**Background**

Owners of small and medium pools want the floor kept clean between services without a hose or mains cable in the water. We need a cordless pool cleaning robot for flat floors. The owner puts it in, leaves it to work, lifts it out and empties it.

**Goals**

- Clean a strip at least 180 mm wide while travelling at 12 m/min or more.
- Catch debris down to 0.2 mm and hold 0.5 kg of it wet. The debris must stay inside when the robot is lifted out.
- Run for 60 minutes on a charge.
- Turn back at walls unaided, and not keep repeating the same line.
- Sink unaided and work upright on the floor.
- Open for emptying without tools.

**Constraints**

- Volume: 50,000 a year.
- Water: chlorinated, up to 2 m deep; protection IP68. The robot also stands in the sun.
- Supply: our existing 12.6 V, 1 A lithium-ion charger with a 5.5 × 2.1 mm barrel plug. The robot draws 29 W at most.
- Size: it fits a carton of 400 × 400 × 320 mm inside.
- Mass: 3.6 kg at most, dry and empty.
- Lifting: one person lifts it out. Anything that invites a hand must carry the robot with its debris and 5 litres of water. Most of that water should run out within 20 seconds.
- Safety: a 12 mm test finger must not touch a driven part, with the robot closed or open for emptying.

**Design reasoning**

**What the water asks for**

Three loads size the robot. At 2 m the water presses with 0.2 bar. Lifted out, the robot weighs (3.2 + 0.5 + 5) kg × 9.81 = 85 N, so I design for 90 N. Travel has to overcome drag: with about 0.045 m² of frontal area and a drag coefficient near 1, 12 m/min (0.2 m/s) takes 0.5 × 1,000 × 0.2² × 0.045 = 0.9 N.

The 12.6 V charger settles the battery: three lithium-ion cells in series, charged to 4.2 V each.

**Letting the outflow do the driving**

Driven wheels are the obvious choice. But the robot should weigh only a few newtons under water, and at 4 N with a friction of 0.3 the wheels grip with 1.2 N. That leaves 0.3 N for folds and slime. More ballast would help, but a second motor, a reducer and more wet shafts remain.

The pump must throw its water out anyway. At 5,200 l/h (1.44 kg/s) through an outlet of about 950 mm², the jet leaves at 1.52 m/s and pushes with 2.2 N. All four wheels can then run free.

The tray is 355 mm across. Two floor slots of 110 × 15 mm are offset sideways and overlap by 20 mm, so together they sweep 200 mm. Water enters them at about 0.44 m/s, rises through a flat filter and leaves from a pod on top of the dome.

**One pump, two directions**

Two pumps would give two directions, but a second 42 mm motor would take the place of the pack or the board in a sealed unit that is 110 mm across inside at its foot. A powered valve needs another shaft seal.

I use one reversible motor and an impeller with four straight blades, which pumps alike both ways. It turns in a loose cup with one nozzle, the diverter. The swirl carries the cup through 180° to a stop in front of either outlet. About 0.052 N·m is available against an estimated 0.02 N·m of friction. Flaps hang shut over the outlets by their own weight, and the jet opens the one it needs.

At 2,600 rpm the impeller alone would need 0.068 N·m, which is 0.068 × 272 = 18.5 W. The 775 motor is rated at that torque for 29 W and peaks at 0.084 N·m, so the drag of the two shaft seals would take it above its rating. I allow the seals 0.016 N·m and leave the impeller 0.052 N·m. Its torque goes with the square of its speed, so it turns at 2,600 × √(0.052 / 0.068) = 2,270 rpm, and the flow is 5,200 l/h instead of 6,000. For this the controller gives the motor 11 V at most, and less while it draws over 2.4 A, its current at 0.068 N·m. The motor's own bearings carry the impeller.

**Knowing when a wall has stopped it**

A timer does not know the pool's length, and motor current hardly changes when the robot stops, because the pump keeps pumping. Instead, a polypropylene strap floats upright on the pod. Travel leans it back, by up to 50°; at a wall it rises. A magnet in its tail passes a Hall sensor in a closed tower of the sealed lid, so the sensing needs no shaft or wire through the wall.

**Staying down and steering**

The sealed unit encloses about a litre, much of it air. Eight steel plates of 81 g put 0.65 kg on its floor. I estimate 4 N of weight under water; without the plates' 6.4 N the robot would float.

The jet acts 149 mm above the floor. Its moment of 2.2 × 0.149 = 0.33 N·m moves the 4 N weight line forward by 82 mm, inside the end wheel at 143 mm. The end wheels stand 0.8 mm higher than the side wheels, so the robot rocks onto the leading one, which steers. Each end fork is set by hand within 20° and held by an O-ring. At 10° the path has a radius of 143 / tan 10° = 0.8 m. With one fork straight and the other skewed, the way back differs from the way out.

**Keeping dirt in and letting water out**

The filter is polyester mesh with 0.18 mm openings, moulded into a polypropylene frame. Its area of about 0.05 m² keeps the flow near 29 mm/s. Flaps lie over raised inlet ducts and close when suction stops. Two 44 mm drains have a moulded-in screen and a silicone valve underneath. Suction shuts the valves; standing water opens them.

Four acetal clips join the halves and open by hand. On lifting they carry the water, debris and tray assembly, about 6.4 kg or 16 N each. The clip's back, 27.5 mm wide and 1.1 to 1.6 mm thick, has a section modulus of about 7.4 mm³ and sees 16 × 7 / 7.4 = 15 MPa.

**Two things a hand will grab**

The handle folds flush into the pod; the floating strap does not, so it must carry 90 N too. At its crown it is an I-section 9 mm deep with a section modulus near 200 mm³. Even with no side support at its feet, 45 N × 67 mm gives 15 MPa, which polypropylene bears for a short lift. Both pieces turn on the same two 6 mm shoulder screws, seated 8 mm deep in the pod. The handle is glass-filled polypropylene.

**A dry box in the middle**

Motor, pack, board, button and charge socket share one ABS unit. Water pressure closes its main joint: 0.02 N/mm² over a 137 mm circle is about 300 N. A 3 mm silicone O-ring seals it and two lip seals close the shaft. The lid's ribs carry the pressure. All 16 leads stay inside, plugged into the board. Two stainless screws through the floor sense water.

**Making 50,000 a year**

At this volume the shells and mechanisms are injection moulded, with drafted walls mostly 2 to 3 mm thick. Tray, dome and pod are ASA for the sun; the sealed unit and chamber plate are ABS, and the impeller is glass-filled polypropylene. Acetal serves for snaps and the diverter. Ballast and motor mount are stamped; screens and the pack's foam pad are die cut. Valves and the socket's plug are moulded silicone. Motor, pack, switch, socket, sensor, magnets, seals and screws are bought.

**Building and opening it**

Seals and motor go into the lid. Ballast, carrier, pack and board go into the housing, which is screwed to the lid from below. The dome drops over the lid's posts; chamber plate, impeller, diverter and finished pod follow. Wheels in their forks snap into the tray. The filter is laid in and the clips close.

For service, the tray comes off by hand. Eight screws then release the housing with pack and board, while motor and shaft seals stay in place.

**Check against the brief**

- Cleaning width 180 mm: met, 200 mm.
- Speed 12 m/min: to be tested, and probably missed in the later part of a charge. While the motor gets 11 V I expect 12.6 m/min, where drag is about 1.0 N against 1.9 N of moving thrust and 0.9 N is left for wheels, scraper and folds. With the same 0.9 N, a pump at 2,600 rpm would reach 16 m/min. But the pack averages 11.1 V, so for about half of each charge the motor gets less than 11 V. At 10 V the pump turns at about 2,100 rpm and moving thrust is about 1.64 N; less the same 0.9 N, that carries 0.74 N of drag, or 11 m/min. So the motor needs a winding for a lower voltage, plugs and current limits must follow, and the speed has to be tested to the end of a charge.
- Debris down to 0.2 mm: to be tested. The mesh has 0.18 mm openings, but its frame only rests on the tray, without a seal. If grit gets past, the frame needs a soft lip.
- Holding 0.5 kg and keeping it in: to be tested. On lifting, 16 N per clip beats the 5 N that closes the seam, which opens by about 0.7 mm at 15 N/mm; if debris escapes, the clips must be stiffer.
- 60 minutes: to be tested. With cells of 2.6 Ah, 11.1 V × 2.6 Ah / 29 W would be 60 minutes when new, with no reserve for ageing. The pack has 18650 cells of 3.4 Ah, which cost more and charge for longer: 11.1 V × 3.4 Ah / 29 W is 78 minutes new, and 62 minutes at 80 % of capacity, which is so close that the run must be timed with an aged pack.
- 29 W: met by the controller's limits. 11 V × 2.4 A is 26.4 W for the motor, which leaves 2.6 W for the board and the button's lamp.
- Charger: met, 12.6 V and a 5.5 × 2.1 mm socket.
- Turning at walls: to be tested. At depth the lid dishes and the tower leans away from the magnet, which weakens the signal. It must still pass the switching level of 1.7 mT at 2 m, or the lid needs stiffening.
- Varied path: to be tested; it depends on how the owner sets the forks.
- Sinking and staying upright: to be tested. The 4 N is a small difference between large forces.
- Opening without tools: met, four clips.
- IP68 at 2 m: to be tested, as are the sealed unit's temperatures, since about 10 W of motor heat stays inside. The controller stops the pump when the pack reaches 60 °C. Should that come within the hour, the motor's heat needs a metal path to the water.
- Chlorine and sun: to be tested. Chlorine attacks acetal, so clips, forks and diverter must be aged in pool water under load. The shaft seals' 304 retaining ring must become 316. Strap, handle and clips still need UV-stabilised grades.
- Carton: met, 355 × 355 × 281 mm.
- Mass 3.6 kg: met, 3.2 kg.
- Lifting at 90 N: strap and clips see about 15 MPa by calculation, against yields of about 30 MPa for polypropylene and 60 MPa for acetal; the whole path, with the handle, is to be tested.
- Draining in 20 seconds: to be tested. The drains have about 2,400 mm² between their spokes, before the mesh.
- Test finger: met for the impeller. The nozzle's ways are about 9 mm wide, and with the tray off the gap into the pump is 5.5 mm. Through an outlet the finger reaches the diverter, which the swirl turns with about 1 N; the buyer must say whether that counts as driven. If it does, each outlet needs a second vane, which narrows its ways from about 16 to 10 mm.
- Volume 50,000: the processes suit it, but cavities, cycle times and assembly time have to be worked out.

design.py (build123d, millimetres) builds the pieces and their assembly, and ends with product, the parts list, where each made piece names the folder of its shop programs. Its other words: bodies: what moves as one, the first standing still; joins: how the copies of a body hold; joints: a tree, each at 0 in the pose drawn; after: joints that move first; holds_by: the pair that keeps a setting, or hand, or load; flexible: thin and springy; stops: copies that meet at the end of a range; rolls: how it runs on the floor; cables: drawn only; order: each copy with the way it comes from, and how far; show: about six seconds of the product at work; set: formed after fitting; comes_out: pulls right out; along: threaded on before the wire is fixed; limbs: a latch, tab or flap that bends as part of its piece; yearly: how many are made in a year; spec: the ratings, loads, sizes and flows of such a product; turn: leaves its place by turning; drives: what moves each axis; tools: tool points with their payload. Part 1 of 3:

FILE: design.py
"""Cordless pool cleaning robot: a debris tray on four free wheels, a dome, and a pod whose jet drives it.

X runs through the two outlets, Z up from the pool floor. Shells are drawn in place about the Z axis.
"""
import math
from functools import cache

from build123d import *


WALL = 3  # tray, dome and sealed unit
THIN = 2.5  # pod and inner mouldings
DRAFT = 1
PLAY = 0.3  # on the diameter of moulded running fits
BARB = 0.6
TAP_D, TAP_PILOT, TAP_CLEAR, TAP_L = 3.5, 2.8, 3.9, 13  # stainless screws for plastics
SMALL_D, SMALL_PILOT, SMALL_CLEAR, SMALL_L = 2.9, 2.3, 3.2, 9.5
AXES, DIAGONALS, ENDS = (0, 90, 180, 270), (45, 135, 225, 315), (0, 180)

# Tray
RIM_R, SEAM_Z = 177.5, 65
TRAY_Z, FLANGE_Z, FLANGE_R, RIM_Z = 12, 53, 171, 58
DECK_Z = FLANGE_Z + WALL
BOWL_FOOT_R, BOWL_WAIST_R, BOWL_WAIST_Z, BOWL_TOP_R = 151.5, 159, 36, 161
RAMP_FOOT_R, RAMP_KNEE_R, RAMP_KNEE_Z = 131, 158, 38  # a ramp at each end rides over folds in the liner
RAMP_FOOT_Y, RAMP_TOP_Y = 106, 73
FLAT_Y, WELL_HALF, WELL_CORNER = 148, 32, 13
SIDE_WELL_Y, END_WELL_X = 118, 111  # backs of the wheel wells
TONGUE_R, TONGUE_T, TONGUE_H = 175.7, 1.4, 2.4  # enters a rebate in the dome
NICK_R, NICK_W, NICK_DEPTH, NICK_START, NICK_ARC = 168.5, 3, 1, -78, 8.5  # a shallow slot under the flange
COLLAR_R = 59.5  # opening for the sealed unit
INLET_X, INLET_Y, INLET_L, INLET_W, DUCT_Z = 76, 45, 110, 15, 32  # two offset slots sweep a width of 200
TRAY_TURN = 45  # the tray lies in its mould with the clips' lugs on the axes
SOCKET_Z, SOCKET_T = 65, 2  # fork sockets
KEY_R, KEY_W, KEY_T, KEY_Z = 170.6, 14, 2.4, 70.5  # turned a quarter, the dome stands 5.5 high on these keys and no clip reaches it
KEY_ANGLES = (22.5, 157.5, 202.5, 337.5)

# Drains: a screen keeps the dirt in, and an umbrella valve under it is sucked shut while the pump runs
DRAIN_X, DRAIN_Y, DRAIN_D, DRAIN_LAP, DRAIN_HUB_D, DRAIN_SPOKES, DRAIN_SPOKE_W = 55, 85, 44, 2.5, 10, 6, 2.4
VALVE_D, VALVE_T, VALVE_LIP, VALVE_STEM_D, VALVE_BARB, VALVE_TAIL = 48, 1.2, 0.7, 4, 0.8, 8
DRAIN_Z = TRAY_Z + VALVE_T
SCREEN_Z = DRAIN_Z + WALL / 2

# Inlet flaps
INLET_HINGE_X, INLET_HINGE_Z, INLET_BAR_D, INLET_FLAP_T = 90, 33.5, 3.6, 1.6
INLET_LUG_Y, INLET_LUG_T, INLET_LUG_L, INLET_LUG_H = 35, 3, 9, 3
KEEPER_D, KEEPER_PILOT, KEEPER_L, KEEPER_HEAD_D, KEEPER_BOSS_D = 3, 2.4, 10, 10, 6  # a washer-head screw in a blind boss holds the hinge bar down
KEEPER_X, KEEPER_Y, KEEPER_Z = INLET_HINGE_X + KEEPER_HEAD_D / 2, 54, INLET_HINGE_Z + INLET_BAR_D / 2 + 0.2

# Wheels
WHEEL_R, WHEEL_W, WHEEL_RIM_R, WHEEL_HUB_R, WHEEL_HUB_L = 24.5, 10, 17.5, 5.5, 17
WHEEL_RIBS = 6  # on the back of the web
SIDE_WHEEL_Y, END_WHEEL_X = 138, 143
END_LIFT = 0.8  # the robot rocks on its side wheels: the jet tips it onto the leading end wheel, which steers, and the trailing one hangs clear
AXLE_CAP_D, AXLE_CAP_H, AXLE_SINK_D, AXLE_SINK = 13.5, 2.6, 12, 1
AXLE_D, AXLE_NECK_D, AXLE_BORE, AXLE_TIP_W = 7, 5.6, 2.6, 4.6
FORK_GAP, FORK_T, FORK_W, FORK_TOP_W, FORK_DROP, FORK_CORNER = 18, 3, 30, 28.5, 11, 11
FORK_RIB_W, FORK_RIB_Z = 2.4, 10
FORK_H, FORK_CATCH = FLANGE_Z - WHEEL_R, SOCKET_Z - WHEEL_R + 0.15
AXLE_GRIP = FORK_GAP + 2 * FORK_T
PRONG_W, PRONG_Y, PRONG_T, PRONG_TIP = 12, 8, 1.6, 4
STEM_D, STEM_SLOT, STEM_Y = 12, 8, -3  # the stem stands over the axle, so side grip has no lever on the setting
STEERING_CORD, STEERING_SEAT_D, STEERING_SEAT = 2, 17.8, 1.4  # an O-ring under the tray holds each end fork at the skew that is set
SKEW, SKEW_PIN_D, SKEW_PIN_R = 20, 3.6, 12

# Scraper
SCRAPER_X, SCRAPER_L, SPINE_T, SPINE_H = 95, 186, 4, 3
SCRAPER_Z, SCRAPER_T = 1.3, 0.8  # axle play and rocking bring the lip down to 0.5 over the floor; it folds over seams
TAB_W, TAB_T, TAB_PITCH, TAB_COUNT, SLIT_W, SLIT_COUNT = 10, 2.4, 36, 5, 1.2, 11
TAB_PLACES = [(k - (TAB_COUNT - 1) / 2) * TAB_PITCH for k in range(TAB_COUNT)]

# Clips
CLIP_R, CLIP_Z, CLIP_W, CLIP_T, CLIP_PIN_D, CLIP_HUB_R = 169, 46, 27.5, 2.4, 4.6, 3.8
CLIP_SEAT_R, CLIP_BACK_R, CLIP_BACK_T, NOTCH_W = 173.8, 175, 1.6, 28.5  # the back is the clip's spring, 15 N/mm at the hook
LUG_T, LUG_Z, LUG_PLAY, CLIP_FOOT = 2.8, 42, 0.1, 3
CLIP_PIN_NECK_D, CLIP_PIN_HEAD_D, CLIP_PIN_HEAD_H, CLIP_PIN_Y = 3.9, 5.6, 1.2, NOTCH_W / 2 + LUG_T + 0.05
CLIP_PIN_BARB, CLIP_PIN_TIP, CLIP_PIN_SLOT = 0.4, 1.8, 4.8  # the tip is split, not bored, so that its barbs can give
CLIP_BORE = CLIP_PIN_D + 0.15
LUG_THROAT, LUG_MOUTH = 2, 3.6  # the notch under the pin
POCKET_R, POCKET_Z, POCKET_BLEND, POCKET_EDGE = 155.5, 67.7, 2.5, 0.8
BEAD_H, TOOTH_H, CLIP_PRELOAD = 1.5, 0.9, 0.6  # the hook is drawn free, so far into the bead; it pulls the seam shut with 5 N
HOOK_NOSE, HOOK_NOSE_W, HOOK_TAPER_L = 4.4, 22, 6  # the nose tapers to clear the pocket's round wall

# Dome: a cap of a sphere, with four panels between shallow grooves
DOME_R, DOME_CENTRE_Z = 263.5, -123.5
GROOVE_W, GROOVE_DEPTH, PANEL_CORNER, PANEL_EDGE = 7, 2, 38, 1.7
POD_SEAT_Z = 121.5
DOME_OPENING_R, DOME_RIBS, DOME_RIB_T, DOME_RIB_H = 70, 8, 1.8, 8
FOOT_T, FOOT_L, FOOT_W = 1.4, 14, 10  # twelve feet and the four pockets hold the filter's rim down

# Pod
POD_R, POD_CREASE_Z, POD_NECK_R, POD_NECK_Z = 80, 142, 77.3, 172.5
POD_BEVEL_R, POD_BEVEL_Z, POD_CROWN_R, POD_CROWN_Z, POD_TOP_Z = 74.3, 178, 57.5, 183, 184
POD_BOSS_R, POD_BOSS_D, POD_BOSS_Z = 83.3, 10, 139
TURRET_R, TURRET_Z, CAP_R, CAP_Z = 32.3, 188.7, 30.7, 191
HATCH_R, HATCH_Z, CAP_ARM_W, CAP_ARM_T, CAP_BARB = 29.3, 176, 16, 1.5, 0.85  # the cap carries the diverter's upper bearing
AIRWAY_W, AIR_HOLE_D, AIR_HOLE_R = 8, 6, 15  # the air under the pod's roof leaves by four notches in the hatch and two holes in the cap
OUTLET_W, OUTLET_Z, OUTLET_TOP_Z, OUTLET_ROOT_X, OUTLET_L, OUTLET_BLEND = 37, 131, 167, 70, 25, 1.2
OUTLET_MID_Z, OUTLET_H = (OUTLET_Z + OUTLET_TOP_Z) / 2, OUTLET_TOP_Z - OUTLET_Z
MOUTH_LEAN, HINGE_X, HINGE_Z, HINGE_PROUD = 11, 83.5, 166.5, 0.5
HINGE_PIN_D, HINGE_PIN_L, KNUCKLE_R, KNUCKLE_W = 2, 36, 2.3, 26
EAR_BORE, KNURL_D, KNURL_L, KNURL_RIDGES = 2.05, 2.15, 4, 10  # the shank slides in both ears; only the knurl's crests bite, into one of them
FLAP_T, FLAP_L, FLAP_LIP, HEEL_W = 1.6, 35.5, 1.2, 24

# Handle and pendulum, on one axis
PIVOT_Z, EYE_R, EYE_Y = 177.5, 10.5, 72.4
STEP_Z, STEP_R, STEP_SHIFT, HANDLE_UNDER_Z, HANDLE_LIP_Z = 166.7, 72.3, 7, 171.5, 169
HANDLE_T, HANDLE_ARM_L = 2.8, 30
PIVOT_D, PIVOT_HEAD_D, PIVOT_HEAD_H, PIVOT_HEAD_Y = 6, 10, 2.4, 75
PIVOT_FACE_Y, PIVOT_THREAD_D, PIVOT_PILOT, PIVOT_THREAD_L, PIVOT_BOSS_R = 64.2, 4.2, 3.3, 9, 4.2
PIVOT_SEAT_Y, PIVOT_SOCKET_R = 56, 5.3  # the shoulder stands 8 deep in a socket, which takes the bending off the thread
ARCH_R, ARCH_T, ARCH_TOP_Z = 69, 4.3, 280.5
ARCH_DEPTH, ARCH_FLANGE, ARCH_WEB, HAUNCH_Z = 9, 2.4, 2.8, 191  # the arch is an I-section that runs out into the legs; 90 N at its crown make 8 MPa
STRAP_FOOT_W, STRAP_TOP_W, STRAP_FULL_Z = 9.6, 16.5, 256
HUB_R, HUB_Y, TAIL_L, TAIL_R, LEAN = 8, ARCH_R - ARCH_T, 12, 4.8, 50
MAGNET_D, MAGNET_H = 6, 3  # hard ferrite, which neither rusts in pool water nor minds the staking's heat
STAKE_D, STAKE_H, STAKE_EYE = 8, 0.6, 4.6  # a collar is heat-staked over each magnet
MAGNET_Y = ARCH_R - MAGNET_H
SLOT_X, SLOT_Y = TAIL_L * math.sin(math.radians(LEAN)) + TAIL_R, 71  # the tails stop on the ends of these slots

# Filter
FILTER_R, FILTER_BAND, FILTER_NOTCH_R, FILTER_CORNER, FILTER_RING_R, FILTER_SPOKE_W = 168.5, 11, 21, 16, 69, 6
MESH_T, MESH_Z, MESH_LAP = 0.3, DECK_Z + 1.2, 5  # woven polyester, 180 micron

# Pump
PLATE_Z, PLATE_R, PUMP_EYE_D, PUMP_EYE_Z, BELL_R = 130.5, 77, 30, 138, 22.5
CHAMBER_Z = PLATE_Z + THIN
IMPELLER_D, BLADES, BLADE_T, TIP_GAP, IMPELLER_HUB_D = 35, 4, 2.2, 1, 11
IMPELLER_FOOT_Z = PUMP_EYE_Z + TIP_GAP
DRUM_R, DRUM_T, DRUM_TOP_Z, NOZZLE_X, NOZZLE_W = 33.7, 2.2, 163.8, 58, 35.4
VANE_T, VANE_Y, VANE_L = 2, 5.4, 27  # three ways of 9 keep fingers from the impeller
GUIDE_T, GUIDE_H, STOP_X, STOP_L, STOP_H = 2, 2.5, 48, 10, 9
NOZZLE_Z = CHAMBER_Z + GUIDE_H + 0.5
SPINDLE_D, SPINDLE_BOSS_Z = 8.4, 180

# Sealed unit
UNIT_Z, UNIT_FLOOR_Z, UNIT_R, UNIT_TOP_R, LID_Z, LID_R = 13.5, 20, 58, 67.5, 110, 73.5
INSIDE_Z, LID_TOP_Z = UNIT_FLOOR_Z + WALL, LID_Z + WALL
ORING_BORE, ORING_CORD, GLAND_W, GLAND_DEPTH = 134, 3, 4, 2.15  # 50 Shore; 28 % squeeze before the flanges give, 82 % fill
SPIGOT_H, SPIGOT_T = 9, 2.2  # the lid's spigot is also the rib that keeps its rim down between the screws
LID_SCREW_R, LID_SCREWS, LID_BOSS_D, EAR_T = 77, 8, 8, 5.5
VENT_W = 6  # slots in the foot ring let the air out from under the floor
LID_ANGLES = [(k + 0.5) * 360 / LID_SCREWS for k in range(LID_SCREWS)]
POST_D, POST_CLEAR, POSTS = 8, 8.5, [(x, y) for x in (30, -30) for y in (58, -58)]
TOWER_Y, TOWER_D, TOWER_Z = 57.5, 13.5, 169.5
SENSOR_D, SENSOR_FLAT, SENSOR_L = 5.8, 2.3, 25  # its Hall element lies 2 under the tip and faces the magnet
SENSOR_Z = TOWER_Z - 2 - SENSOR_L
SEAL_OD, SEAL_W, SEAL_Z, RETAINER_T = 15, 6, LID_Z + THIN, 0.3
BALLAST_T, BALLAST_LAYERS, BALLAST_R, BALLAST_X, BALLAST_HOLE = 4, 4, 54, 16, 8
STUD_D, STUDS = 7, [(x, y) for x in (26.5, -26.5) for y in (34, -34)]
CARRIER_Z = INSIDE_Z + BALLAST_LAYERS * BALLAST_T
CARRIER_TOP_Z, CRADLE_H, SHIELD_H, WIRE_WAY_L = CARRIER_Z + THIN, 30, 61, 95
PACK_X, PACK_W, PACK_L, PACK_H = -36, 19, 56, 68  # three 18650 cells side by side, in a sleeve
PAD_W, PAD_L, PAD_T = 15, 44, 4.5
BOARD_Z, BOARD_T, BOARD_R, BOARD_X, BOARD_Y = 72, 1.6, 62, 25.5, 45
BOARD_HOLES = [(31, 22), (31, -22), (48, 0)]
PLUG_PITCH, PLUG_W, PLUG_H = 2.5, 5.75, 9.8  # JST XH, mated
PLUGS = {"pack": (43, 31, 3), "motor": (33, -39, 2), "button": (34, 39, 4), "charge": (44, -31, 2), "sensor": (49, 22.5, 3), "probes": (49.5, -22.5, 2)}  # x, y, ways
BUTTON_Y, PORT_Y, PORT_COLLAR_D, PORT_COLLAR_Z = 36, -38, 18.6, UNIT_Z
PANEL_CORD, PANEL_GLAND_W, PANEL_GLAND_DEPTH = 1.5, 1.9, 1.15  # O-rings under button and socket, whose flanges seat on the floor; 23 % squeeze, 81 % fill
PROBE_D, PROBE_L, PROBES = 4, 10, [(10.5, -25), (-10.5, -25)]  # M4 screws whose heads seat on the floor from the wet side
PROBE_CORD, PROBE_GLAND_W, PROBE_GLAND_DEPTH = 1, 1.3, 0.75  # an O-ring under each head; 25 % squeeze, 81 % fill
DRIP_RIB_L, DRIP_RIB_T, DRIP_RIB_H = 20, 1.8, 4.5  # breaks the film of water between the probes

# Motor: 775 can, face with two M4 on 29 and a pilot of 17.5; long shaft with a flat
MOTOR_Z, MOTOR_D, MOTOR_RING_D, MOTOR_L, MOTOR_BOSS_D, MOTOR_BOSS_H = 104, 42, 44.5, 66, 17.5, 4.5
MOTOR_SCREW_Y, MOTOR_TAB_X, MOTOR_TAB_L = 14.5, 13, 6
SHAFT_D, SHAFT_FLAT, SHAFT_L, SHAFT_FLAT_L = 5, 2, 48, 15
SHAFT_END_Z = MOTOR_Z + SHAFT_L
MOUNT_T, MOUNT_W, MOUNT_L, MOUNT_CORNER = 2, 40, 68, 7
MOUNT_HOLES = [(x, y) for x in (13, -13) for y in (27, -27)]

# Push button, 19 mm, and barrel socket, 5.5 x 2.1 on M12, in their submersible kinds with a wide flange
BUTTON_BARREL, BUTTON_HEAD, BUTTON_D, BUTTON_THREAD_L, BUTTON_DEPTH, BUTTON_NUT, BUTTON_TRAVEL = 19, 25, 14.5, 16, 30, 22, 2.5
BUTTON_TAB_L, BUTTON_TABS = 7, [(-4.75, 0), (0, -4.75), (0, 4.75), (4.75, 0)]
PORT_NECK, PORT_FLATS, PORT_FLANGE, PORT_L, PORT_MOUTH, PORT_DEEP, PORT_NUT = 12, 11, 18, 14, 6.3, 10, 14
PORT_FLANGE_T, PORT_PIN_D, PORT_TAG_L, PORT_TAGS = 2, 2, 4.5, [(0, 0), (0, -4)]
BUNG_D, BUNG_BORE, BUNG_L, BUNG_STEM_D = 6.9, 1.8, 5, 9  # squeezed 16 % between barrel and pin, the bung holds 15 N against 3 N of trapped air


def outline(plane, *corners):
    """A polygon on a plane; a corner with a third number is rounded to that radius."""
    points = [corner[:2] for corner in corners]
    anticlockwise = sum(a[0] * b[1] - a[1] * b[0] for a, b in zip(points, points[1:] + points[:1])) > 0
    with BuildSketch(plane) as sketch:
        Polygon(*(points if anticlockwise else points[::-1]), align=None)
        for u, v, *radius in corners:
            if radius:
                fillet(sketch.vertices().sort_by_distance((u, v, 0))[0], *radius)
    return sketch.sketch


def section(*corners):
    """A profile of corners (r, z), to be revolved about Z."""
    return outline(Plane.XZ, *corners)


def mirrored(*corners):
    """The corners of a half outline, followed by their images across its second axis."""
    return [*corners, *[(-u, *rest) for u, *rest in reversed(corners)]]


def swapped(corners):
    return [(v, u, *rest) for u, v, *rest in corners]


def level(z):
    return Plane.XY.offset(z)


def across(y):
    """The XZ plane moved to y; it faces -Y."""
    return Plane.XZ.offset(-y)


def slope(length, angle=DRAFT):
    return length * math.tan(math.radians(angle))


def turns(angles):
    return [Rot(0, 0, angle) for angle in angles]


def drafted(sketch, amount, angle=DRAFT, both=False):
    """A sketch extruded with mould draft, so that it narrows away from its plane; its faces stay planes and cones."""
    with BuildPart() as solid:
        for face in sketch.faces():
            plane = Plane(face)
            ahead = Solid.extrude_taper(plane.to_local_coords(face), (0, 0, abs(amount)), angle)
            behind = ahead.mirror(Plane.XY)
            add([plane.location * prism for prism in ([ahead, behind] if both else [ahead if amount > 0 else behind])])
    return solid.part


def peg(d, root, tip, angle=DRAFT):
    """A round boss or core pin along Z, d across at its root and drafted toward its tip."""
    r = d / 2
    with BuildPart() as solid:
        revolve(section((0, root), (r, root), (r - slope(abs(tip - root), angle), tip), (0, tip)), Axis.Z)
    return solid.part


def pilot(d, mouth, end, angle=0.6 * DRAFT):
    """A cored hole along Z with a lead-in at its mouth, d across at half its depth."""
    r, lead, taper = d / 2, math.copysign(0.4, end - mouth), slope(abs(end - mouth) / 2, angle)
    with BuildPart() as solid:
        revolve(section((0, mouth), (r + taper + 0.4, mouth), (r + taper, mouth + lead), (r - taper, end), (0, end)), Axis.Z)
    return solid.part


def pad(z, x, y, along_x, along_y, corner=0):
    """A rectangle about (x, y) at height z."""
    with BuildSketch(level(z)) as sketch:
        with Locations((x, y)):
            RectangleRounded(along_x, along_y, corner) if corner else Rectangle(along_x, along_y)
    return sketch.sketch


def flatted(z, r, flat):
    """A round section about the Z axis with a flat at +X."""
    with BuildSketch(level(z)) as sketch:
        Circle(r)
        with Locations((flat + r, 0)):
            Rectangle(2 * r, 2 * r, mode=Mode.SUBTRACT)
    return sketch.sketch


def keyhole(plane, pin_d, throat_w, reach):
    """The seat of a hinge pin at the plane's origin; the pin comes in along -v through a throat."""
    throat = throat_w / 2
    with BuildSketch(plane) as sketch:
        Circle(pin_d / 2 + 0.1)
        add(outline(Plane.XY, *mirrored((throat, 0), (throat, 0.45 * pin_d), (throat + 0.8, reach), (throat + 0.8, reach + 1))))
    return sketch.sketch


# ---------------------------------------------------------------- tray and what it carries


@cache
def tub(inset):
    """The tray's bowl below the flange; with an inset, what lies that far inside its skin."""
    low, high, slant = TRAY_Z + inset, DECK_Z - 1 + inset, 1.4 * inset
    half, mouth = WELL_HALF + inset, 5 - inset
    with BuildPart() as ramps:
        revolve(section((RAMP_FOOT_R - slant - 2, TRAY_Z - 2), (RAMP_KNEE_R - slant + 0.4 * inset, RAMP_KNEE_Z + 0.4 * inset, 14 - inset),
                        (BOWL_TOP_R + 2 - inset, FLANGE_Z - 2), (RIM_R, FLANGE_Z - 2), (RIM_R, TRAY_Z - 2)), Axis.Z)
        wedge = mirrored((RAMP_FOOT_Y + slant + 2, TRAY_Z - 3), (RAMP_TOP_Y + slant, FLANGE_Z))
        extrude(outline(Plane.YZ, *wedge), RIM_R + 1, both=True, mode=Mode.INTERSECT)
    side = mirrored((half, SIDE_WELL_Y - inset, WELL_CORNER + inset), (half, FLAT_Y - inset, mouth), (RIM_R / 2, FLAT_Y - inset), (RIM_R / 2, RIM_R))
    end = swapped(mirrored((half, END_WELL_X - inset, WELL_CORNER + inset), (half, RIM_R)))
    with BuildPart() as bowl:
        revolve(section((0, low), (BOWL_FOOT_R - inset, low, 4 - inset), (BOWL_WAIST_R - inset, BOWL_WAIST_Z, 120), (BOWL_TOP_R - inset, high), (0, high)), Axis.Z)
        add(ramps.part, mode=Mode.SUBTRACT)
        with Locations(*turns(ENDS)):
            for well in (side, end):
                add(drafted(outline(level(TRAY_Z - 1), *well), high - TRAY_Z + 2, 1.5 * DRAFT), mode=Mode.SUBTRACT)
    return bowl.part


def clip_notch(inset, root, tip):
    """The flat in the rim at +X in which a clip lies flush."""
    plan = swapped(mirrored((NOTCH_W / 2 + inset, CLIP_SEAT_R - inset), (NOTCH_W / 2 + inset, RIM_R + 5)))
    return drafted(outline(level(root), *plan), tip - root)


@cache
def flange(inset):
    """The tray's flange and rim; with an inset, what lies that far inside its skin."""
    low, top = FLANGE_Z + inset, SEAM_Z + inset
    with BuildPart() as disc:
        revolve(section((0, low), (FLANGE_R - 0.4 * inset, low), (RIM_R - 0.2 - inset, RIM_Z + 0.5 * inset), (RIM_R - inset, top), (0, top)), Axis.Z)
        with Locations(*turns(DIAGONALS)):
            add(clip_notch(inset, FLANGE_Z - 1, top + 1), mode=Mode.SUBTRACT)
    return disc.part


def inlet_plan(z, grown):
    return pad(z, INLET_X, -INLET_Y, INLET_W + 2 * grown, INLET_L + 2 * grown, 2 + grown)


def side_socket_plan(z, grown):
    return pad(z, 0, SIDE_WHEEL_Y, PRONG_W + 2 * grown, 2 * (PRONG_Y + grown), max(grown - 1, 0))


def skew_slot(z, grown):
    """The arc in which an end fork's pin runs; the pin meets its ends at full skew."""
    sweep = SKEW - math.degrees(PLAY / SKEW_PIN_R)
    with BuildSketch(level(z)) as plan:
        with BuildLine() as arc:
            CenterArc((END_WHEEL_X, STEM_Y), SKEW_PIN_R, 90 - sweep, 2 * sweep)
        SlotArc(arc.wire(), SKEW_PIN_D + 2 * (PLAY + grown))
    return plan.sketch


def drain_ways():
    """What one drain takes from the floor: the valve's recess, the ways between the spokes, and the hole for the valve's stem."""
    with BuildSketch(level(DRAIN_Z)) as ways:
        Circle(DRAIN_D / 2)
        Circle(DRAIN_HUB_D / 2, mode=Mode.SUBTRACT)
        with PolarLocations(DRAIN_D / 4, DRAIN_SPOKES):
            Rectangle(DRAIN_D / 2 + 1, DRAIN_SPOKE_W, mode=Mode.SUBTRACT)
    with BuildPart() as drain:
        extrude(ways.sketch, WALL)
        add(peg(VALVE_D + 3, TRAY_Z, DRAIN_Z, 20))
        add(pilot(VALVE_STEM_D, DRAIN_Z, DRAIN_Z + WALL))
    return drain.part


def make_drain_screen():
    """The tray is moulded round it."""
    with BuildPart() as screen:
        with BuildSketch(level(SCREEN_Z)):
            Circle(DRAIN_D / 2 + DRAIN_LAP)
            Circle(DRAIN_HUB_D / 2 - 1.5, mode=Mode.SUBTRACT)
        extrude(amount=MESH_T)
    return screen.part


def make_drain_valve():
    """Its sealing face lies on z = 0; the barb is pulled up through the drain's hub by the tail."""
    r, stem = VALVE_D / 2, VALVE_STEM_D / 2
    with BuildPart() as valve:
        revolve(section((0, -VALVE_T), (DRAIN_HUB_D / 2, -VALVE_T), (r, -VALVE_LIP), (r, 0), (stem, 0), (stem, WALL), (stem + VALVE_BARB, WALL), (stem + VALVE_BARB, WALL + 0.5),
                        (stem - 0.7, WALL + 3), (stem - 0.9, WALL + VALVE_TAIL), (0, WALL + VALVE_TAIL)), Axis.Z)
    return valve.part


def make_tray():
    floor, tongue_top = TRAY_Z + WALL, SEAM_Z + TONGUE_H
    with BuildPart() as fittings:  # one half of what stands in the tray; the other half is turned by 180
        add(drafted(inlet_plan(floor - 1, WALL), DUCT_Z - floor + 1, 1.5 * DRAFT))
        for y in (-INLET_Y - INLET_LUG_Y, -INLET_Y + INLET_LUG_Y):  # hinge lugs of the inlet flap
            lug = pad(floor - 1, INLET_HINGE_X - 0.3, y, INLET_LUG_L, INLET_LUG_T)
            add(drafted(lug, INLET_HINGE_Z + INLET_LUG_H - floor + 1, 0.7 * DRAFT))
            seat = keyhole(across(y).shift_origin((INLET_HINGE_X, y, INLET_HINGE_Z)), INLET_BAR_D, INLET_BAR_D + 0.15, INLET_LUG_H)
            extrude(seat, INLET_LUG_T, both=True, mode=Mode.SUBTRACT)
        with Locations((KEEPER_X, -KEEPER_Y)):
            add(peg(KEEPER_BOSS_D + 0.4, floor - 1, KEEPER_Z, 0.6 * DRAFT))
        with Locations((DRAIN_X, DRAIN_Y)):
            add(peg(VALVE_D + 4 * WALL, floor - 1, DRAIN_Z + WALL, 45))
        add(drafted(side_socket_plan(DECK_Z, SOCKET_T + 0.5), SOCKET_Z - DECK_Z))
        with Locations((END_WHEEL_X, STEM_Y)):  # bearing of the end fork
            add(peg(STEM_D + 2 * SOCKET_T + 1, DECK_Z, SOCKET_Z))
    with BuildPart() as openings:
        add(drafted(inlet_plan(TRAY_Z, 0.5), DUCT_Z - TRAY_Z, 1.5 * DRAFT))
        with Locations((KEEPER_X, -KEEPER_Y)):  # cored from both ends, with a web between
            add(pilot(KEEPER_PILOT, KEEPER_Z, KEEPER_Z - KEEPER_L - 1))
            add(peg(KEEPER_D, TRAY_Z, KEEPER_Z - KEEPER_L - 3))
        with Locations((DRAIN_X, DRAIN_Y)):
            add(drain_ways())
            add(make_drain_screen())
        add(drafted(side_socket_plan(FLANGE_Z, 0.25), SOCKET_Z - FLANGE_Z, 0.6 * DRAFT))
        with Locations((END_WHEEL_X, STEM_Y)):
            add(peg(STEM_D + 0.5, FLANGE_Z, SOCKET_Z, 0.6 * DRAFT))
            add(peg(STEERING_SEAT_D, FLANGE_Z, FLANGE_Z + STEERING_SEAT))
            add(peg(STEM_D + 1.2, FLANGE_Z + STEERING_SEAT, FLANGE_Z + STEERING_SEAT + 1, 45))
        extrude(skew_slot(FLANGE_Z, 0), WALL)
    with BuildPart() as lugs:  # the pair that takes one clip's pin
        for side in (1, -1):
            lug = pad(RIM_Z, CLIP_R - 2, side * (NOTCH_W + LUG_T) / 2, 20, LUG_T + 0.2)
            add(drafted(lug, LUG_Z - RIM_Z, 0.7 * DRAFT))
        cheek = [(BOWL_WAIST_R - 1, RIM_Z), (RIM_R - 1.5, RIM_Z), (CLIP_R + 4.8, LUG_Z, 1), (CLIP_R - 4.8, LUG_Z, 1), (BOWL_WAIST_R - 1, LUG_Z + 3)]
        extrude(outline(Plane.XZ, *cheek), NOTCH_W, both=True, mode=Mode.INTERSECT)
        with Locations(Location((CLIP_R, 0, CLIP_Z), (-90, 0, 0))):
            add(peg(CLIP_PIN_D + LUG_PLAY, 0, NOTCH_W, 0), mode=Mode.SUBTRACT)
            add(peg(CLIP_PIN_NECK_D + LUG_PLAY, 0, -NOTCH_W, 0), mode=Mode.SUBTRACT)
        notch = mirrored((LUG_MOUTH / 2, LUG_Z - CLIP_Z), (LUG_THROAT / 2, -CLIP_PIN_D / 2), (LUG_THROAT / 2 - 0.1, 0))
        extrude(outline(Plane.XZ.shift_origin((CLIP_R, 0, CLIP_Z)), *notch), NOTCH_W, both=True, mode=Mode.SUBTRACT)
    with BuildPart() as tongue:  # its four gaps line the pockets up with the clips
        revolve(section((TONGUE_R - TONGUE_T - 0.2, RIM_Z), (TONGUE_R, RIM_Z), (TONGUE_R, tongue_top - 0.5), (TONGUE_R - 0.5, tongue_top), (TONGUE_R - TONGUE_T, tongue_top)), Axis.Z)
        with Locations(*turns(DIAGONALS)):
            add(clip_notch(WALL + 1.5, tongue_top + 1, FLANGE_Z), mode=Mode.SUBTRACT)
    with BuildPart() as tray:
        add(tub(0))
        add(flange(0))
        with Locations(*turns(DIAGONALS)):
            add(lugs.part)
        add(flange(WALL), mode=Mode.SUBTRACT)
        add(tub(WALL), mode=Mode.SUBTRACT)
        add(tongue.part)
        with Locations(*turns(KEY_ANGLES)):
            add(drafted(pad(DECK_Z - 1, KEY_R, 0, KEY_T, KEY_W), KEY_Z - DECK_Z + 1))
        add(peg(2 * (COLLAR_R + WALL) + 1.4, floor - 1, DECK_Z))
        add(peg(2 * COLLAR_R + 1.5, TRAY_Z, DECK_Z), mode=Mode.SUBTRACT)
        with Locations(*turns(ENDS)):
            add(fittings.part)
            add(openings.part, mode=Mode.SUBTRACT)
        with BuildSketch(level(TRAY_Z)):  # slots for the scraper's tabs
            with Locations(*[(SCRAPER_X, y) for y in TAB_PLACES]):
                Rectangle(TAB_T + PLAY, TAB_W + PLAY)
        extrude(amount=WALL, mode=Mode.SUBTRACT)
        with BuildSketch(level(FLANGE_Z)):
            SlotArc(Edge.make_circle(NICK_R, start_angle=NICK_START, end_angle=NICK_START + NICK_ARC), NICK_W)
        extrude(amount=NICK_DEPTH, mode=Mode.SUBTRACT)
    with BuildPart() as turned:
        with Locations(Rot(0, 0, -TRAY_TURN)):
            add(tray.part)
    return turned.part


def make_inlet_flap():
    """Lies along -X from its hinge bar on the Y axis."""
    reach, length = INLET_HINGE_X - INLET_X + INLET_W / 2 + THIN, INLET_L + 2 * THIN
    under = DUCT_Z - INLET_HINGE_Z
    with BuildPart() as flap:
        extrude(outline(level(under), *swapped(mirrored((length / 2, -reach, 4), (length / 2, 0)))), INLET_FLAP_T)
        with BuildSketch():  # windows for the tray's lugs
            with Locations((0, INLET_LUG_Y), (0, -INLET_LUG_Y)):
                Rectangle(INLET_LUG_L + 3.4, INLET_LUG_T + 2 * PLAY)
        extrude(amount=INLET_BAR_D, both=True, mode=Mode.SUBTRACT)
        with BuildSketch(Plane.XZ):
            Circle(INLET_BAR_D / 2)
        extrude(amount=length / 2, both=True)
        with GridLocations(1, INLET_LUG_Y, 1, 2):  # two tails meet the duct when the flap is open
            add(drafted(outline(across(0), (-1.2, 0), (1.4, -5), (2.3, -5), (2.5, 0)), 1.5, both=True))
    return flap.part


def make_wheel():
    """Axis along Z, the outer face up. The rim is cored from behind."""
    half, hub, bore = WHEEL_W / 2, WHEEL_HUB_L / 2, (AXLE_D + PLAY) / 2
    with BuildPart() as wheel:
        revolve(section((WHEEL_RIM_R, half), (WHEEL_R - 2, half), (WHEEL_R - 0.15, half - 1.5), (WHEEL_R, 0), (WHEEL_R - 0.15, 1.5 - half), (WHEEL_R - 1.2, -half),
                        (WHEEL_R - 2.4, -half), (WHEEL_R - 2.6, half - THIN, 0.8), (WHEEL_RIM_R + 2.2, half - THIN, 0.8), (WHEEL_RIM_R + 2, -half), (WHEEL_RIM_R, -half),
                        (WHEEL_RIM_R - 0.2, -THIN / 2, 0.8), (WHEEL_HUB_R, -THIN / 2, 0.8), (WHEEL_HUB_R - 0.2, -hub), (bore + 0.5, -hub), (bore + 0.08, 0.4 - hub),
                        (bore, 0), (bore + 0.08, hub - 0.4), (bore + 0.5, hub), (WHEEL_HUB_R - 0.2, hub), (WHEEL_HUB_R, THIN / 2, 0.8), (WHEEL_RIM_R - 0.2, THIN / 2, 0.8)), Axis.Z)
        with PolarLocations((WHEEL_RIM_R + WHEEL_HUB_R) / 2, WHEEL_RIBS):
            add(drafted(pad(0, 0, 0, WHEEL_RIM_R - WHEEL_HUB_R + 2, 1.6), 1 - half))
    return wheel.part


def make_axle():
    """The cap's underside lies on z = 0; the split tip snaps behind the fork's far cheek."""
    r, neck = AXLE_D / 2, AXLE_NECK_D / 2
    shoulder, catch = FORK_T - AXLE_GRIP + 0.4, AXLE_SINK - AXLE_GRIP - 0.2
    with BuildPart() as axle:
        with BuildSketch(Plane.XZ):
            with BuildLine():
                Polyline((0, AXLE_CAP_H), (0, 0), (AXLE_BORE / 2, 0), (AXLE_BORE / 2 + 0.25, catch - 2.4), (neck - 0.2, catch - 2.4), (neck + BARB, catch - 0.6),
                         (neck + BARB, catch), (neck, catch), (neck, shoulder), (r, shoulder + 0.5), (r, 0), (AXLE_CAP_D / 2, 0), (AXLE_CAP_D / 2, 1))
                TangentArc((0, AXLE_CAP_H), (AXLE_CAP_D / 2, 1), tangent=(1, 0))
            make_face()
        revolve(axis=Axis.Z)
        extrude(outline(Plane.YZ, *mirrored((1, catch - 3), (0.7, catch + 10))), AXLE_D, both=True, mode=Mode.SUBTRACT)
        with Locations(*[(side * (AXLE_TIP_W / 2 + 1), 0, catch - 1.5) for side in (1, -1)]):  # flats let the closed barbs pass the hole
            Box(2, AXLE_D, 3, mode=Mode.SUBTRACT)
    return axle.part


@cache
def fork_yoke(top):
    """Two ribbed cheeks under a plate at that height; the axle runs along Y through the origin, with its cap at -Y."""
    inner, outer = FORK_GAP / 2, FORK_GAP / 2 + FORK_T
    bow = [*mirrored((inner, -FORK_DROP - 1), (inner, FORK_H - FORK_T, 1)), (-outer, -FORK_DROP - 1), (-outer, top), (outer, top), (outer, -FORK_DROP - 1)]
    cheek = mirrored((FORK_W / 2 + 0.2, -FORK_DROP, FORK_CORNER), (FORK_TOP_W / 2, FORK_H + 1))
    rib = [(outer - 1, FORK_RIB_Z - 1), (outer + 1, FORK_RIB_Z + 1), (outer + 1.8, top - 0.2), (outer - 1, top - 0.2)]
    with BuildPart() as yoke:
        add(drafted(outline(Plane.YZ, *bow), FORK_W / 2 + 1, 0.6 * DRAFT, both=True))
        extrude(outline(Plane.XZ, *cheek), outer + 1, both=True, mode=Mode.INTERSECT)
        with Locations(*turns(ENDS)):
            add(drafted(outline(Plane.YZ, *rib), FORK_RIB_W / 2, both=True))
        with Locations(Rot(-90, 0, 0)):
            add(peg(AXLE_D + 0.2, 0, -outer - 1, 0), mode=Mode.SUBTRACT)
            add(peg(AXLE_NECK_D + 0.2, 0, outer, 0), mode=Mode.SUBTRACT)
            add(peg(AXLE_SINK_D, outer + 1, outer - AXLE_SINK), mode=Mode.SUBTRACT)
    return yoke.part


def make_side_fork():
    prong = [(PRONG_Y - PRONG_T - 0.4, FORK_H - 1), (PRONG_Y, FORK_H - 1), (PRONG_Y, FORK_CATCH), (PRONG_Y + BARB + 0.1, FORK_CATCH),
             (PRONG_Y + BARB + 0.1, FORK_CATCH + 0.8), (PRONG_Y - 0.6, FORK_CATCH + PRONG_TIP), (PRONG_Y - PRONG_T, FORK_CATCH + PRONG_TIP)]
    with BuildPart() as fork:
        add(fork_yoke(FORK_H))
        with Locations(*turns(ENDS)):
            add(drafted(outline(Plane.YZ, *prong), PRONG_W / 2, 0.6 * DRAFT, both=True))
    return fork.part


def make_end_fork():
    r, half, top = STEM_D / 2, STEM_SLOT / 2, FORK_H - END_LIFT
    with BuildPart() as stem:
        revolve(section((0, FORK_H - 1), (r, FORK_H - 1), (r, FORK_CATCH), (r + BARB, FORK_CATCH), (r + BARB, FORK_CATCH + 0.8),
                        (r - 0.7, FORK_CATCH + PRONG_TIP), (0, FORK_CATCH + PRONG_TIP)), Axis.Z)
        slot = [(0, half), (r + 1, half + 0.1), (r + 1, -half - 0.1), (0, -half), (-r - 1, -half - 0.1), (-r - 1, half + 0.1)]
        extrude(outline(level(FORK_H - 1), *slot), FORK_CATCH, mode=Mode.SUBTRACT)
    with BuildPart() as fork:
        add(fork_yoke(top))
        with Locations((0, STEM_Y, -END_LIFT)):
            add(stem.part)
        with Locations((0, STEM_Y + SKEW_PIN_R)):
            add(peg(SKEW_PIN_D, top - 1, top + WALL + 2, 0))
        chamfer(fork.edges().filter_by(GeomType.CIRCLE).sort_by_distance((0, STEM_Y + SKEW_PIN_R, top + WALL + 2))[0], 0.5)
    return fork.part


def make_scraper():
    """A slit lip under a spine; its arrow tabs are pushed up through the tray's floor."""
    floor, half = TRAY_Z + WALL, TAB_W / 2
    blade = mirrored((SCRAPER_T / 2, SCRAPER_Z), (SCRAPER_T / 2 + 0.1, TRAY_Z - SPINE_H - 1), (SPINE_T / 2, TRAY_Z - SPINE_H + 1), (SPINE_T / 2, TRAY_Z))
    tab = mirrored((half, TRAY_Z - 1), (half, floor), (half + 0.9, floor), (half + 0.9, floor + 0.8), (half - 1.5, floor + 5))
    with BuildPart() as scraper:
        extrude(outline(Plane.XZ, *blade), SCRAPER_L / 2, both=True)
        with BuildSketch(Plane.YZ):
            with Locations(*[(y, 0) for y in TAB_PLACES]):
                Polygon(*tab, align=None)
        extrude(amount=TAB_T / 2, both=True)
        with BuildSketch(Plane.YZ):
            with GridLocations(SCRAPER_L / (SLIT_COUNT + 1), 1, SLIT_COUNT, 1):
                Rectangle(SLIT_W, 2 * (TRAY_Z - SPINE_H - 2))
        extrude(amount=SPINE_T, both=True, mode=Mode.SUBTRACT)
    return scraper.part


def make_clip():
    """The hinge lies along Y through the origin; +X points out of the robot. Its tooth snaps over the dome's bead."""
    back, under = CLIP_BACK_R - CLIP_R, POCKET_Z + BEAD_H - CLIP_PRELOAD - CLIP_Z
    face, top = back + CLIP_BACK_T, under + CLIP_T
    profile = [(0, -CLIP_FOOT), (face, -CLIP_FOOT, 5), (face, top, 2.5), (-HOOK_NOSE, top), (-HOOK_NOSE, under + 0.2), (-2.6, under - TOOTH_H),
               (-0.8 - TOOTH_H, under - TOOTH_H), (-0.8, under), (back, under, 0.8), (back, CLIP_T - CLIP_FOOT, 2), (0, CLIP_T - CLIP_FOOT)]
    corner = [(-HOOK_NOSE, HOOK_NOSE_W / 2), (HOOK_TAPER_L - HOOK_NOSE, CLIP_W / 2), (-HOOK_NOSE, CLIP_W / 2)]
    with BuildPart() as clip:
        add(drafted(outline(across(CLIP_W / 2), *profile), CLIP_W, 0.5 * DRAFT))
        for side in (1, -1):
            extrude(outline(level(top), *[(x, side * y) for x, y in corner]), -CLIP_T - TOOTH_H, mode=Mode.SUBTRACT)
        with Locations(Rot(-90, 0, 0)):
            add(peg(2 * CLIP_HUB_R, CLIP_W / 2, -CLIP_W / 2, 0.5 * DRAFT))
        with Locations(Rot(90, 0, 0), Rot(-90, 0, 0)):  # the hub is cored from both ends
            add(peg(CLIP_BORE + slope(CLIP_W, 0.6 * DRAFT), CLIP_W / 2, 0, 0.6 * DRAFT), mode=Mode.SUBTRACT)
    return clip.part


def make_clip_pin():
    """The head's underside lies on z = 0; two barbs snap behind the far lug."""
    r, neck, head = CLIP_PIN_D / 2, CLIP_PIN_NECK_D / 2, CLIP_PIN_HEAD_D / 2
    shoulder, catch = -CLIP_PIN_Y - CLIP_W / 2, -2 * CLIP_PIN_Y - 0.1
    with BuildSketch(level(catch)) as barbs:
        SlotCenterToCenter(2 * CLIP_PIN_BARB + 0.1, CLIP_PIN_NECK_D - 0.1, rotation=90)
    with BuildPart() as pin:
        revolve(section((0, catch), (neck, catch), (neck, shoulder), (r, shoulder + 0.6), (r, 0), (head, 0), (head, CLIP_PIN_HEAD_H, 0.5), (0, CLIP_PIN_HEAD_H)), Axis.Z)
        add(drafted(barbs.sketch, -CLIP_PIN_TIP, 18))
        extrude(outline(Plane.YZ, *mirrored((0.7, catch - CLIP_PIN_TIP), (0.5, catch + CLIP_PIN_SLOT))), head, both=True, mode=Mode.SUBTRACT)
    return pin.part


# ---------------------------------------------------------------- dome


def ball(radius):
    """The dome's sphere, from well below the rim up."""
    with BuildPart() as solid:
        with BuildSketch(Plane.XZ):
            with Locations((0, DOME_CENTRE_Z)):
                Circle(radius)
            Polygon((0, LUG_Z), (DOME_R, LUG_Z), (DOME_R, CAP_Z), (0, CAP_Z), align=None, mode=Mode.INTERSECT)
        revolve(axis=Axis.Z)
    return solid.part


@cache
def dome_form(inset):
    """The dome as one solid; with an inset, what lies that far inside its skin."""
    crown = DOME_CENTRE_Z + DOME_R + 1
    with BuildSketch(level(FLANGE_Z)) as quarter:
        edge, far = GROOVE_W / 2 - 0.4 + inset, RIM_R + 8
        Circle(far)
        add(outline(Plane.XY, (edge, edge), (far, edge), (far, far), (edge, far)), mode=Mode.INTERSECT)
        Circle(POD_R - 2 + inset, mode=Mode.SUBTRACT)
        fillet([v for v in quarter.vertices() if Vector(v).length < 2 * POD_R], PANEL_CORNER - inset)
    with BuildPart() as panel:
        add(drafted(quarter.sketch, crown - FLANGE_Z, 0.6 * DRAFT))
        add(ball(DOME_R + 0.05), mode=Mode.INTERSECT)
        if not inset:
            fillet(panel.edges().filter_by(lambda e: (e @ 0.5).Z > POCKET_Z), PANEL_EDGE)
    with BuildPart() as grooves:
        add(peg(2 * RIM_R + 4, SEAM_Z - 1, crown + 1))
        add(ball(DOME_R - GROOVE_DEPTH - inset), mode=Mode.SUBTRACT)
        with Locations(*turns(AXES)):
            add(panel.part, mode=Mode.SUBTRACT)
    with BuildPart() as recess:  # the pod's seat, with a bay for each of its bosses
        add(peg(2 * (POD_R + 0.8 + inset), crown, POD_SEAT_Z - inset))
        with PolarLocations(POD_BOSS_R, len(AXES)):
            add(peg(POD_BOSS_D + 1.8 + 2 * inset, crown, POD_SEAT_Z - inset))
    with BuildSketch(level(POCKET_Z + 30)) as pocket:
        with Locations((POCKET_R - 1 - inset + RIM_R / 4, 0)):
            SlotOverall(RIM_R / 2, NOTCH_W + 2.6 + 2 * inset)
    with BuildPart() as hollow:
        add(drafted(pocket.sketch, -30 - inset * (POCKET_Z - SEAM_Z + 1) / WALL, 2 * DRAFT))
        if not inset:
            fillet(hollow.edges().group_by(Axis.Z)[0], POCKET_BLEND)
    with BuildPart() as dome:
        add(peg(2 * (RIM_R - inset), SEAM_Z - 0.1 * inset, crown, 2 * DRAFT))
        add(ball(DOME_R - inset), mode=Mode.INTERSECT)
        if not inset:
            fillet(dome.edges().filter_by(GeomType.CIRCLE).filter_by_position(Axis.Z, SEAM_Z + 1, SEAM_Z + 10), 3)
        add(grooves.part, mode=Mode.SUBTRACT)
        add(recess.part, mode=Mode.SUBTRACT)
        with Locations(*turns(DIAGONALS)):
            add(hollow.part, mode=Mode.SUBTRACT)
        if not inset:
            on_sphere = dome.edges(Select.LAST).filter_by(lambda e: abs((e @ 0.5 - Vector(0, 0, DOME_CENTRE_Z)).length - DOME_R) < 0.01)
            fillet(on_sphere.filter_by_position(Axis.Z, POCKET_Z + 2 * POCKET_BLEND, POD_SEAT_Z), POCKET_EDGE)
    return dome.part


def dome_foot(r, along, wide, sunk=0):
    """A wall at +X, that long and wide at its tip, from the dome's skin down to the top of the filter's frame."""
    grown = 2 * slope(POD_SEAT_Z - SEAM_Z, 0.6 * DRAFT)
    with BuildPart() as foot:
        add(drafted(pad(POD_SEAT_Z, r, 0, along + grown, wide + grown), SEAM_Z - POD_SEAT_Z, 0.6 * DRAFT))
        add(ball(DOME_R - WALL - sunk + 1), mode=Mode.INTERSECT)
    return foot.part


def make_dome():
    x, crest, root = CLIP_R - 0.7, POCKET_Z + BEAD_H, POCKET_Z - 0.5
    rib_angles = [(k + 0.5) * 360 / DOME_RIBS for k in range(DOME_RIBS)]
    with BuildPart() as bead:
        extrude(outline(Plane.XZ, (x - crest + root, root), (x, crest), (x + 1, crest), (CLIP_SEAT_R - 0.5, POCKET_Z), (CLIP_SEAT_R - 0.5, root)), CLIP_W / 2 - 3, both=True)
    with BuildPart() as post:  # bears on the frame where it goes round a wheel's socket
        notch = END_WHEEL_X - FILTER_NOTCH_R - THIN / 2
        add(dome_foot(notch - FOOT_L / 4, FOOT_L, FOOT_T, GROOVE_DEPTH))
        add(dome_foot(notch, FOOT_T, FOOT_W, GROOVE_DEPTH))
    with BuildPart() as rib:
        with BuildSketch(Plane.XZ):
            with Locations((0, DOME_CENTRE_Z)):
                Circle(DOME_R - WALL + 1)
                Circle(DOME_R - WALL - DOME_RIB_H, mode=Mode.SUBTRACT)
            add(outline(Plane.XY, (POD_R + 2, POCKET_Z + 5), (RIM_R, POCKET_Z + 5), (RIM_R, CAP_Z), (POD_R + 2, CAP_Z)), mode=Mode.INTERSECT)
        extrude(amount=WALL, both=True)
        extrude(outline(Plane.YZ, *mirrored((DOME_RIB_T / 2 - 0.35, POCKET_Z), (DOME_RIB_T / 2 + 0.3, POD_SEAT_Z + 5))), RIM_R, both=True, mode=Mode.INTERSECT)
    with BuildPart() as rebate:
        revolve(section((TONGUE_R - WALL - 1, SEAM_Z), (TONGUE_R + PLAY, SEAM_Z), (TONGUE_R + PLAY - 0.1, SEAM_Z + TONGUE_H + PLAY), (TONGUE_R - WALL - 1, SEAM_Z + TONGUE_H + PLAY)), Axis.Z)
        with Locations(*turns(DIAGONALS)):
            add(clip_notch(WALL + 1, POCKET_Z + 1, SEAM_Z - 1), mode=Mode.SUBTRACT)
    with BuildPart() as dome:
        add(dome_form(0))
        add(dome_form(WALL), mode=Mode.SUBTRACT)
        with Locations(*turns(rib_angles)):
            add(rib.part)
        with Locations(*turns(KEY_ANGLES)):  # four feet end short of the tray's keys
            add(dome_foot(FILTER_R - FOOT_L / 2, FOOT_L, DOME_RIB_T))
        with Locations(*turns(angle for angle in rib_angles if angle not in KEY_ANGLES)):  # the others run on to the rim
            add(dome_foot(TONGUE_R - FOOT_L / 2, FOOT_L, DOME_RIB_T))
        with Locations(*turns(AXES)):
            add(post.part)
        add(rebate.part, mode=Mode.SUBTRACT)
        with Locations(*turns(DIAGONALS)):
            add(bead.part)
            add(clip_notch(0.2, POCKET_Z + 10, SEAM_Z - 1), mode=Mode.SUBTRACT)
        with BuildSketch(level(POD_SEAT_Z)):  # water rises through the middle; four ears carry the sealed unit
            Circle(DOME_OPENING_R)
            with Locations(*POSTS):
                Circle(POST_D + 1, mode=Mode.SUBTRACT)
                Circle(POST_CLEAR / 2)
            with PolarLocations(POD_BOSS_R, len(AXES)):
                Circle(TAP_CLEAR / 2)
        extrude(amount=-WALL, mode=Mode.SUBTRACT)
    return dome.part

# ---------------------------------------------------------------- pod, handle and pendulum


def pod_drum(inset):
    foot, top = POD_SEAT_Z - inset, POD_TOP_Z - inset
    with BuildPart() as drum:
        revolve(section((0, foot), (POD_R + 0.1 - inset, foot), (POD_R - 0.4 - inset, POD_CREASE_Z, 20), (POD_NECK_R - inset, POD_NECK_Z - 0.3 * inset),
                        (POD_BEVEL_R - 0.6 * inset, POD_BEVEL_Z - 0.85 * inset), (POD_CROWN_R - 0.15 * inset, POD_CROWN_Z - inset), (HATCH_R - 5, top), (0, top)), Axis.Z)
    return drum.part


def handle_step(inset):
    """The room for the folded handle."""
    with BuildPart() as step:
        add(drafted(pad(CAP_Z, -POD_R, 0, 2 * POD_R, 3 * POD_R), STEP_Z - inset - CAP_Z))
        with Locations((STEP_SHIFT, 0)):
            add(peg(2 * (STEP_R - inset) + 0.4, STEP_Z - 5, CAP_Z), mode=Mode.SUBTRACT)
    return step.part


@cache
def pod_form(inset):
    """The pod's drum with the handle's step; with an inset, what lies that far inside its skin."""
    with BuildPart() as pod:
        add(pod_drum(inset))
        add(handle_step(inset), mode=Mode.SUBTRACT)
    return pod.part


HINGE = Location((HINGE_X, 0, HINGE_Z), (0, -MOUTH_LEAN, 0))  # an outlet flap's place at +X
PIVOT = Location((0, 0, PIVOT_Z), (-90, 0, 0))  # its Z runs along the pivot to +Y


def outlet_bores():
    """Two ways of 470 mm2 with a vane between them, at +X."""
    with BuildSketch(Plane.YZ.offset(OUTLET_ROOT_X + OUTLET_L)) as ways:
        with Locations(*[(side * (OUTLET_W / 4 - 0.65), OUTLET_MID_Z - 0.2) for side in (1, -1)]):
            RectangleRounded(OUTLET_W / 2 - THIN - 0.2, OUTLET_H - 2 * THIN + 0.2, 1.5)
    return drafted(ways.sketch, -OUTLET_L - 2, 0.7 * DRAFT)


def tail_slot():
    """The way through the pod's roof for the pendulum's tail, at +Y."""
    low = STEP_Z - 6
    grown = slope(PIVOT_Z - low, 0.6 * DRAFT)
    plan = pad(low, 0, (PIVOT_FACE_Y + SLOT_Y) / 2, 2 * SLOT_X + grown, SLOT_Y - PIVOT_FACE_Y + 2 * grown)
    return drafted(plan, CAP_Z - low, 0.6 * DRAFT)


def eye_notch():
    """The bed of the handle's eye, at +Y."""
    r = EYE_R + 0.5
    with BuildSketch(across(SLOT_Y - 1)) as bed:
        with Locations((0, PIVOT_Z)):
            Circle(r)
        Polygon(*mirrored((r, PIVOT_Z), (r + 0.5, CAP_Z)), align=None)
    with BuildPart() as notch:
        extrude(bed.sketch, SLOT_Y - POD_R - 2)
    return notch.part


def airways():
    """The notches in the hatch's skirt, up to the underside of the roof."""
    with BuildPart() as notches:
        with Locations(*turns(DIAGONALS)):
            add(drafted(pad(HATCH_Z, HATCH_R + THIN / 2, 0, 3 * THIN, AIRWAY_W), POD_TOP_Z - HATCH_Z, 4 * DRAFT))
        add(pod_drum(THIN), mode=Mode.INTERSECT)
    return notches.part


def make_pod():
    r = POD_BOSS_D / 2
    bosses = ((PIVOT_SOCKET_R, PIVOT_SEAT_Y - 2), (PIVOT_BOSS_R, PIVOT_SEAT_Y - PIVOT_THREAD_L - 2.7))
    with BuildSketch(Plane.YZ.offset(OUTLET_ROOT_X)) as frame:
        with Locations((0, OUTLET_MID_Z)):
            RectangleRounded(OUTLET_W + 0.5, OUTLET_H + 0.5, THIN)
    with BuildPart() as outlet:
        add(drafted(frame.sketch, OUTLET_L))
        split(bisect_by=Plane(HINGE * Plane.YZ.offset(-HINGE_PROUD).location), keep=Keep.BOTTOM)
        with BuildSketch(Plane.XZ):  # hinge ears
            with Locations((HINGE_X, HINGE_Z)):
                Circle(KNUCKLE_R)
        extrude(amount=HINGE_PIN_L / 2, both=True)
        with BuildSketch(Plane.XZ):
            with Locations((HINGE_X, HINGE_Z)):
                Circle(EAR_BORE / 2)
        extrude(amount=OUTLET_W, both=True, mode=Mode.SUBTRACT)
        foot = swapped(mirrored((r, POD_R - 4), (r - 0.5, POD_BOSS_R + r, r - 0.8)))  # screw boss under the outlet
        extrude(outline(level(POD_SEAT_Z), *foot), OUTLET_Z + 1 - POD_SEAT_Z)
    with BuildPart() as boss:
        revolve(section((0, POD_SEAT_Z), (r, POD_SEAT_Z), (r - 0.3, POD_BOSS_Z, r - 0.6), (0, POD_BOSS_Z)), Axis.Z)
    with BuildPart() as well:  # walls round the tail's slot, and the boss of the pivot screw
        add(drafted(pad(POD_TOP_Z, 0, PIVOT_FACE_Y - 0.7, 2 * SLOT_X + 4.6, 3.4), TOWER_Z + 1.5 - POD_TOP_Z))
        for side in (1, -1):
            add(drafted(pad(POD_TOP_Z, side * (SLOT_X + 1), PIVOT_FACE_Y + 8, 2.8, 16), STEP_Z - 1 - POD_TOP_Z))
        for radius, end in bosses:
            add(drafted(pad(POD_TOP_Z, 0, (PIVOT_FACE_Y + end - 0.3) / 2, 2 * radius + 0.4, PIVOT_FACE_Y - end + 0.3), PIVOT_Z - POD_TOP_Z))
        add(pod_form(THIN / 2), mode=Mode.INTERSECT)
        with Locations(PIVOT):
            for radius, end in bosses:
                add(peg(2 * radius, PIVOT_FACE_Y + 1, end, 0))
    with BuildPart() as ways:
        add(tail_slot())
        add(eye_notch())
        with Locations(PIVOT):
            add(pilot(PIVOT_D + 0.1, PIVOT_FACE_Y + 0.1, PIVOT_SEAT_Y))
            add(pilot(PIVOT_PILOT, PIVOT_SEAT_Y, PIVOT_SEAT_Y - PIVOT_THREAD_L - 0.7))
    with BuildPart() as pod:
        add(pod_drum(0))
        with Locations(*turns(ENDS)):
            add(drafted(frame.sketch, POD_R + OUTLET_BLEND + 0.3 - OUTLET_ROOT_X))
        fillet(pod.edges(Select.NEW), OUTLET_BLEND)
        add(handle_step(0), mode=Mode.SUBTRACT)
        with Locations(*turns(ENDS)):
            add(outlet.part)
        with PolarLocations(POD_BOSS_R, 2, start_angle=90):
            add(boss.part)
        add(pod_form(THIN), mode=Mode.SUBTRACT)
        add(peg(2 * TURRET_R + 0.2, POD_TOP_Z - 1, TURRET_Z))
        add(peg(2 * (HATCH_R + THIN), POD_TOP_Z - 1, HATCH_Z))
        add(peg(2 * HATCH_R + 0.4, TURRET_Z, HATCH_Z), mode=Mode.SUBTRACT)
        add(airways(), mode=Mode.SUBTRACT)
        add([well.part, well.part.mirror(Plane.XZ)])
        add([ways.part, ways.part.mirror(Plane.XZ)], mode=Mode.SUBTRACT)
        with Locations(*turns(ENDS)):
            add(outlet_bores(), mode=Mode.SUBTRACT)
            with Locations((HINGE_X + THIN, 0, HINGE_Z + THIN)):  # room for the flap's knuckle
                Box(4 * THIN, KNUCKLE_W + 2 * PLAY, 4 * THIN, mode=Mode.SUBTRACT)
        with PolarLocations(POD_BOSS_R, 2):
            add(pilot(TAP_PILOT, POD_SEAT_Z, POD_SEAT_Z + TAP_L - WALL + 0.6), mode=Mode.SUBTRACT)
        with PolarLocations(POD_BOSS_R, 2, start_angle=90):
            add(pilot(TAP_PILOT, POD_SEAT_Z, POD_BOSS_Z - THIN), mode=Mode.SUBTRACT)
    return pod.part


def make_cap():
    """Two arms snap under the pod's hatch; a low ring centres it, and a boss takes the diverter's spindle."""
    r, catch = HATCH_R - 0.2, HATCH_Z - 0.1
    with BuildPart() as arms:
        revolve(section((r - CAP_ARM_T - 0.3, TURRET_Z), (r, TURRET_Z), (r, catch), (r + CAP_BARB, catch), (r + CAP_BARB, catch - 0.6),
                        (r - 0.4, catch - 3), (r - CAP_ARM_T, catch - 3)), Axis.Z)
        add(drafted(pad(TURRET_Z, 0, 0, 3 * CAP_R, CAP_ARM_W), catch - 4 - TURRET_Z), mode=Mode.INTERSECT)
    with BuildPart() as cap:
        revolve(section((0, TURRET_Z), (r - CAP_ARM_T - 0.3, TURRET_Z), (r - CAP_ARM_T, TURRET_Z - 2.5), (r - 0.5, TURRET_Z - 2.5), (r, TURRET_Z - 2), (r, TURRET_Z),
                        (CAP_R, TURRET_Z), (CAP_R - 0.1, TURRET_Z + 0.7), (CAP_R - 1.6, CAP_Z), (0, CAP_Z)), Axis.Z)
        add(arms.part)
        add(peg(SPINDLE_D + 3.2, TURRET_Z, SPINDLE_BOSS_Z))
        add(pilot(SPINDLE_D, SPINDLE_BOSS_Z, TURRET_Z), mode=Mode.SUBTRACT)
        with PolarLocations(AIR_HOLE_R, 2):
            add(peg(AIR_HOLE_D, CAP_Z, TURRET_Z), mode=Mode.SUBTRACT)
    return cap.part
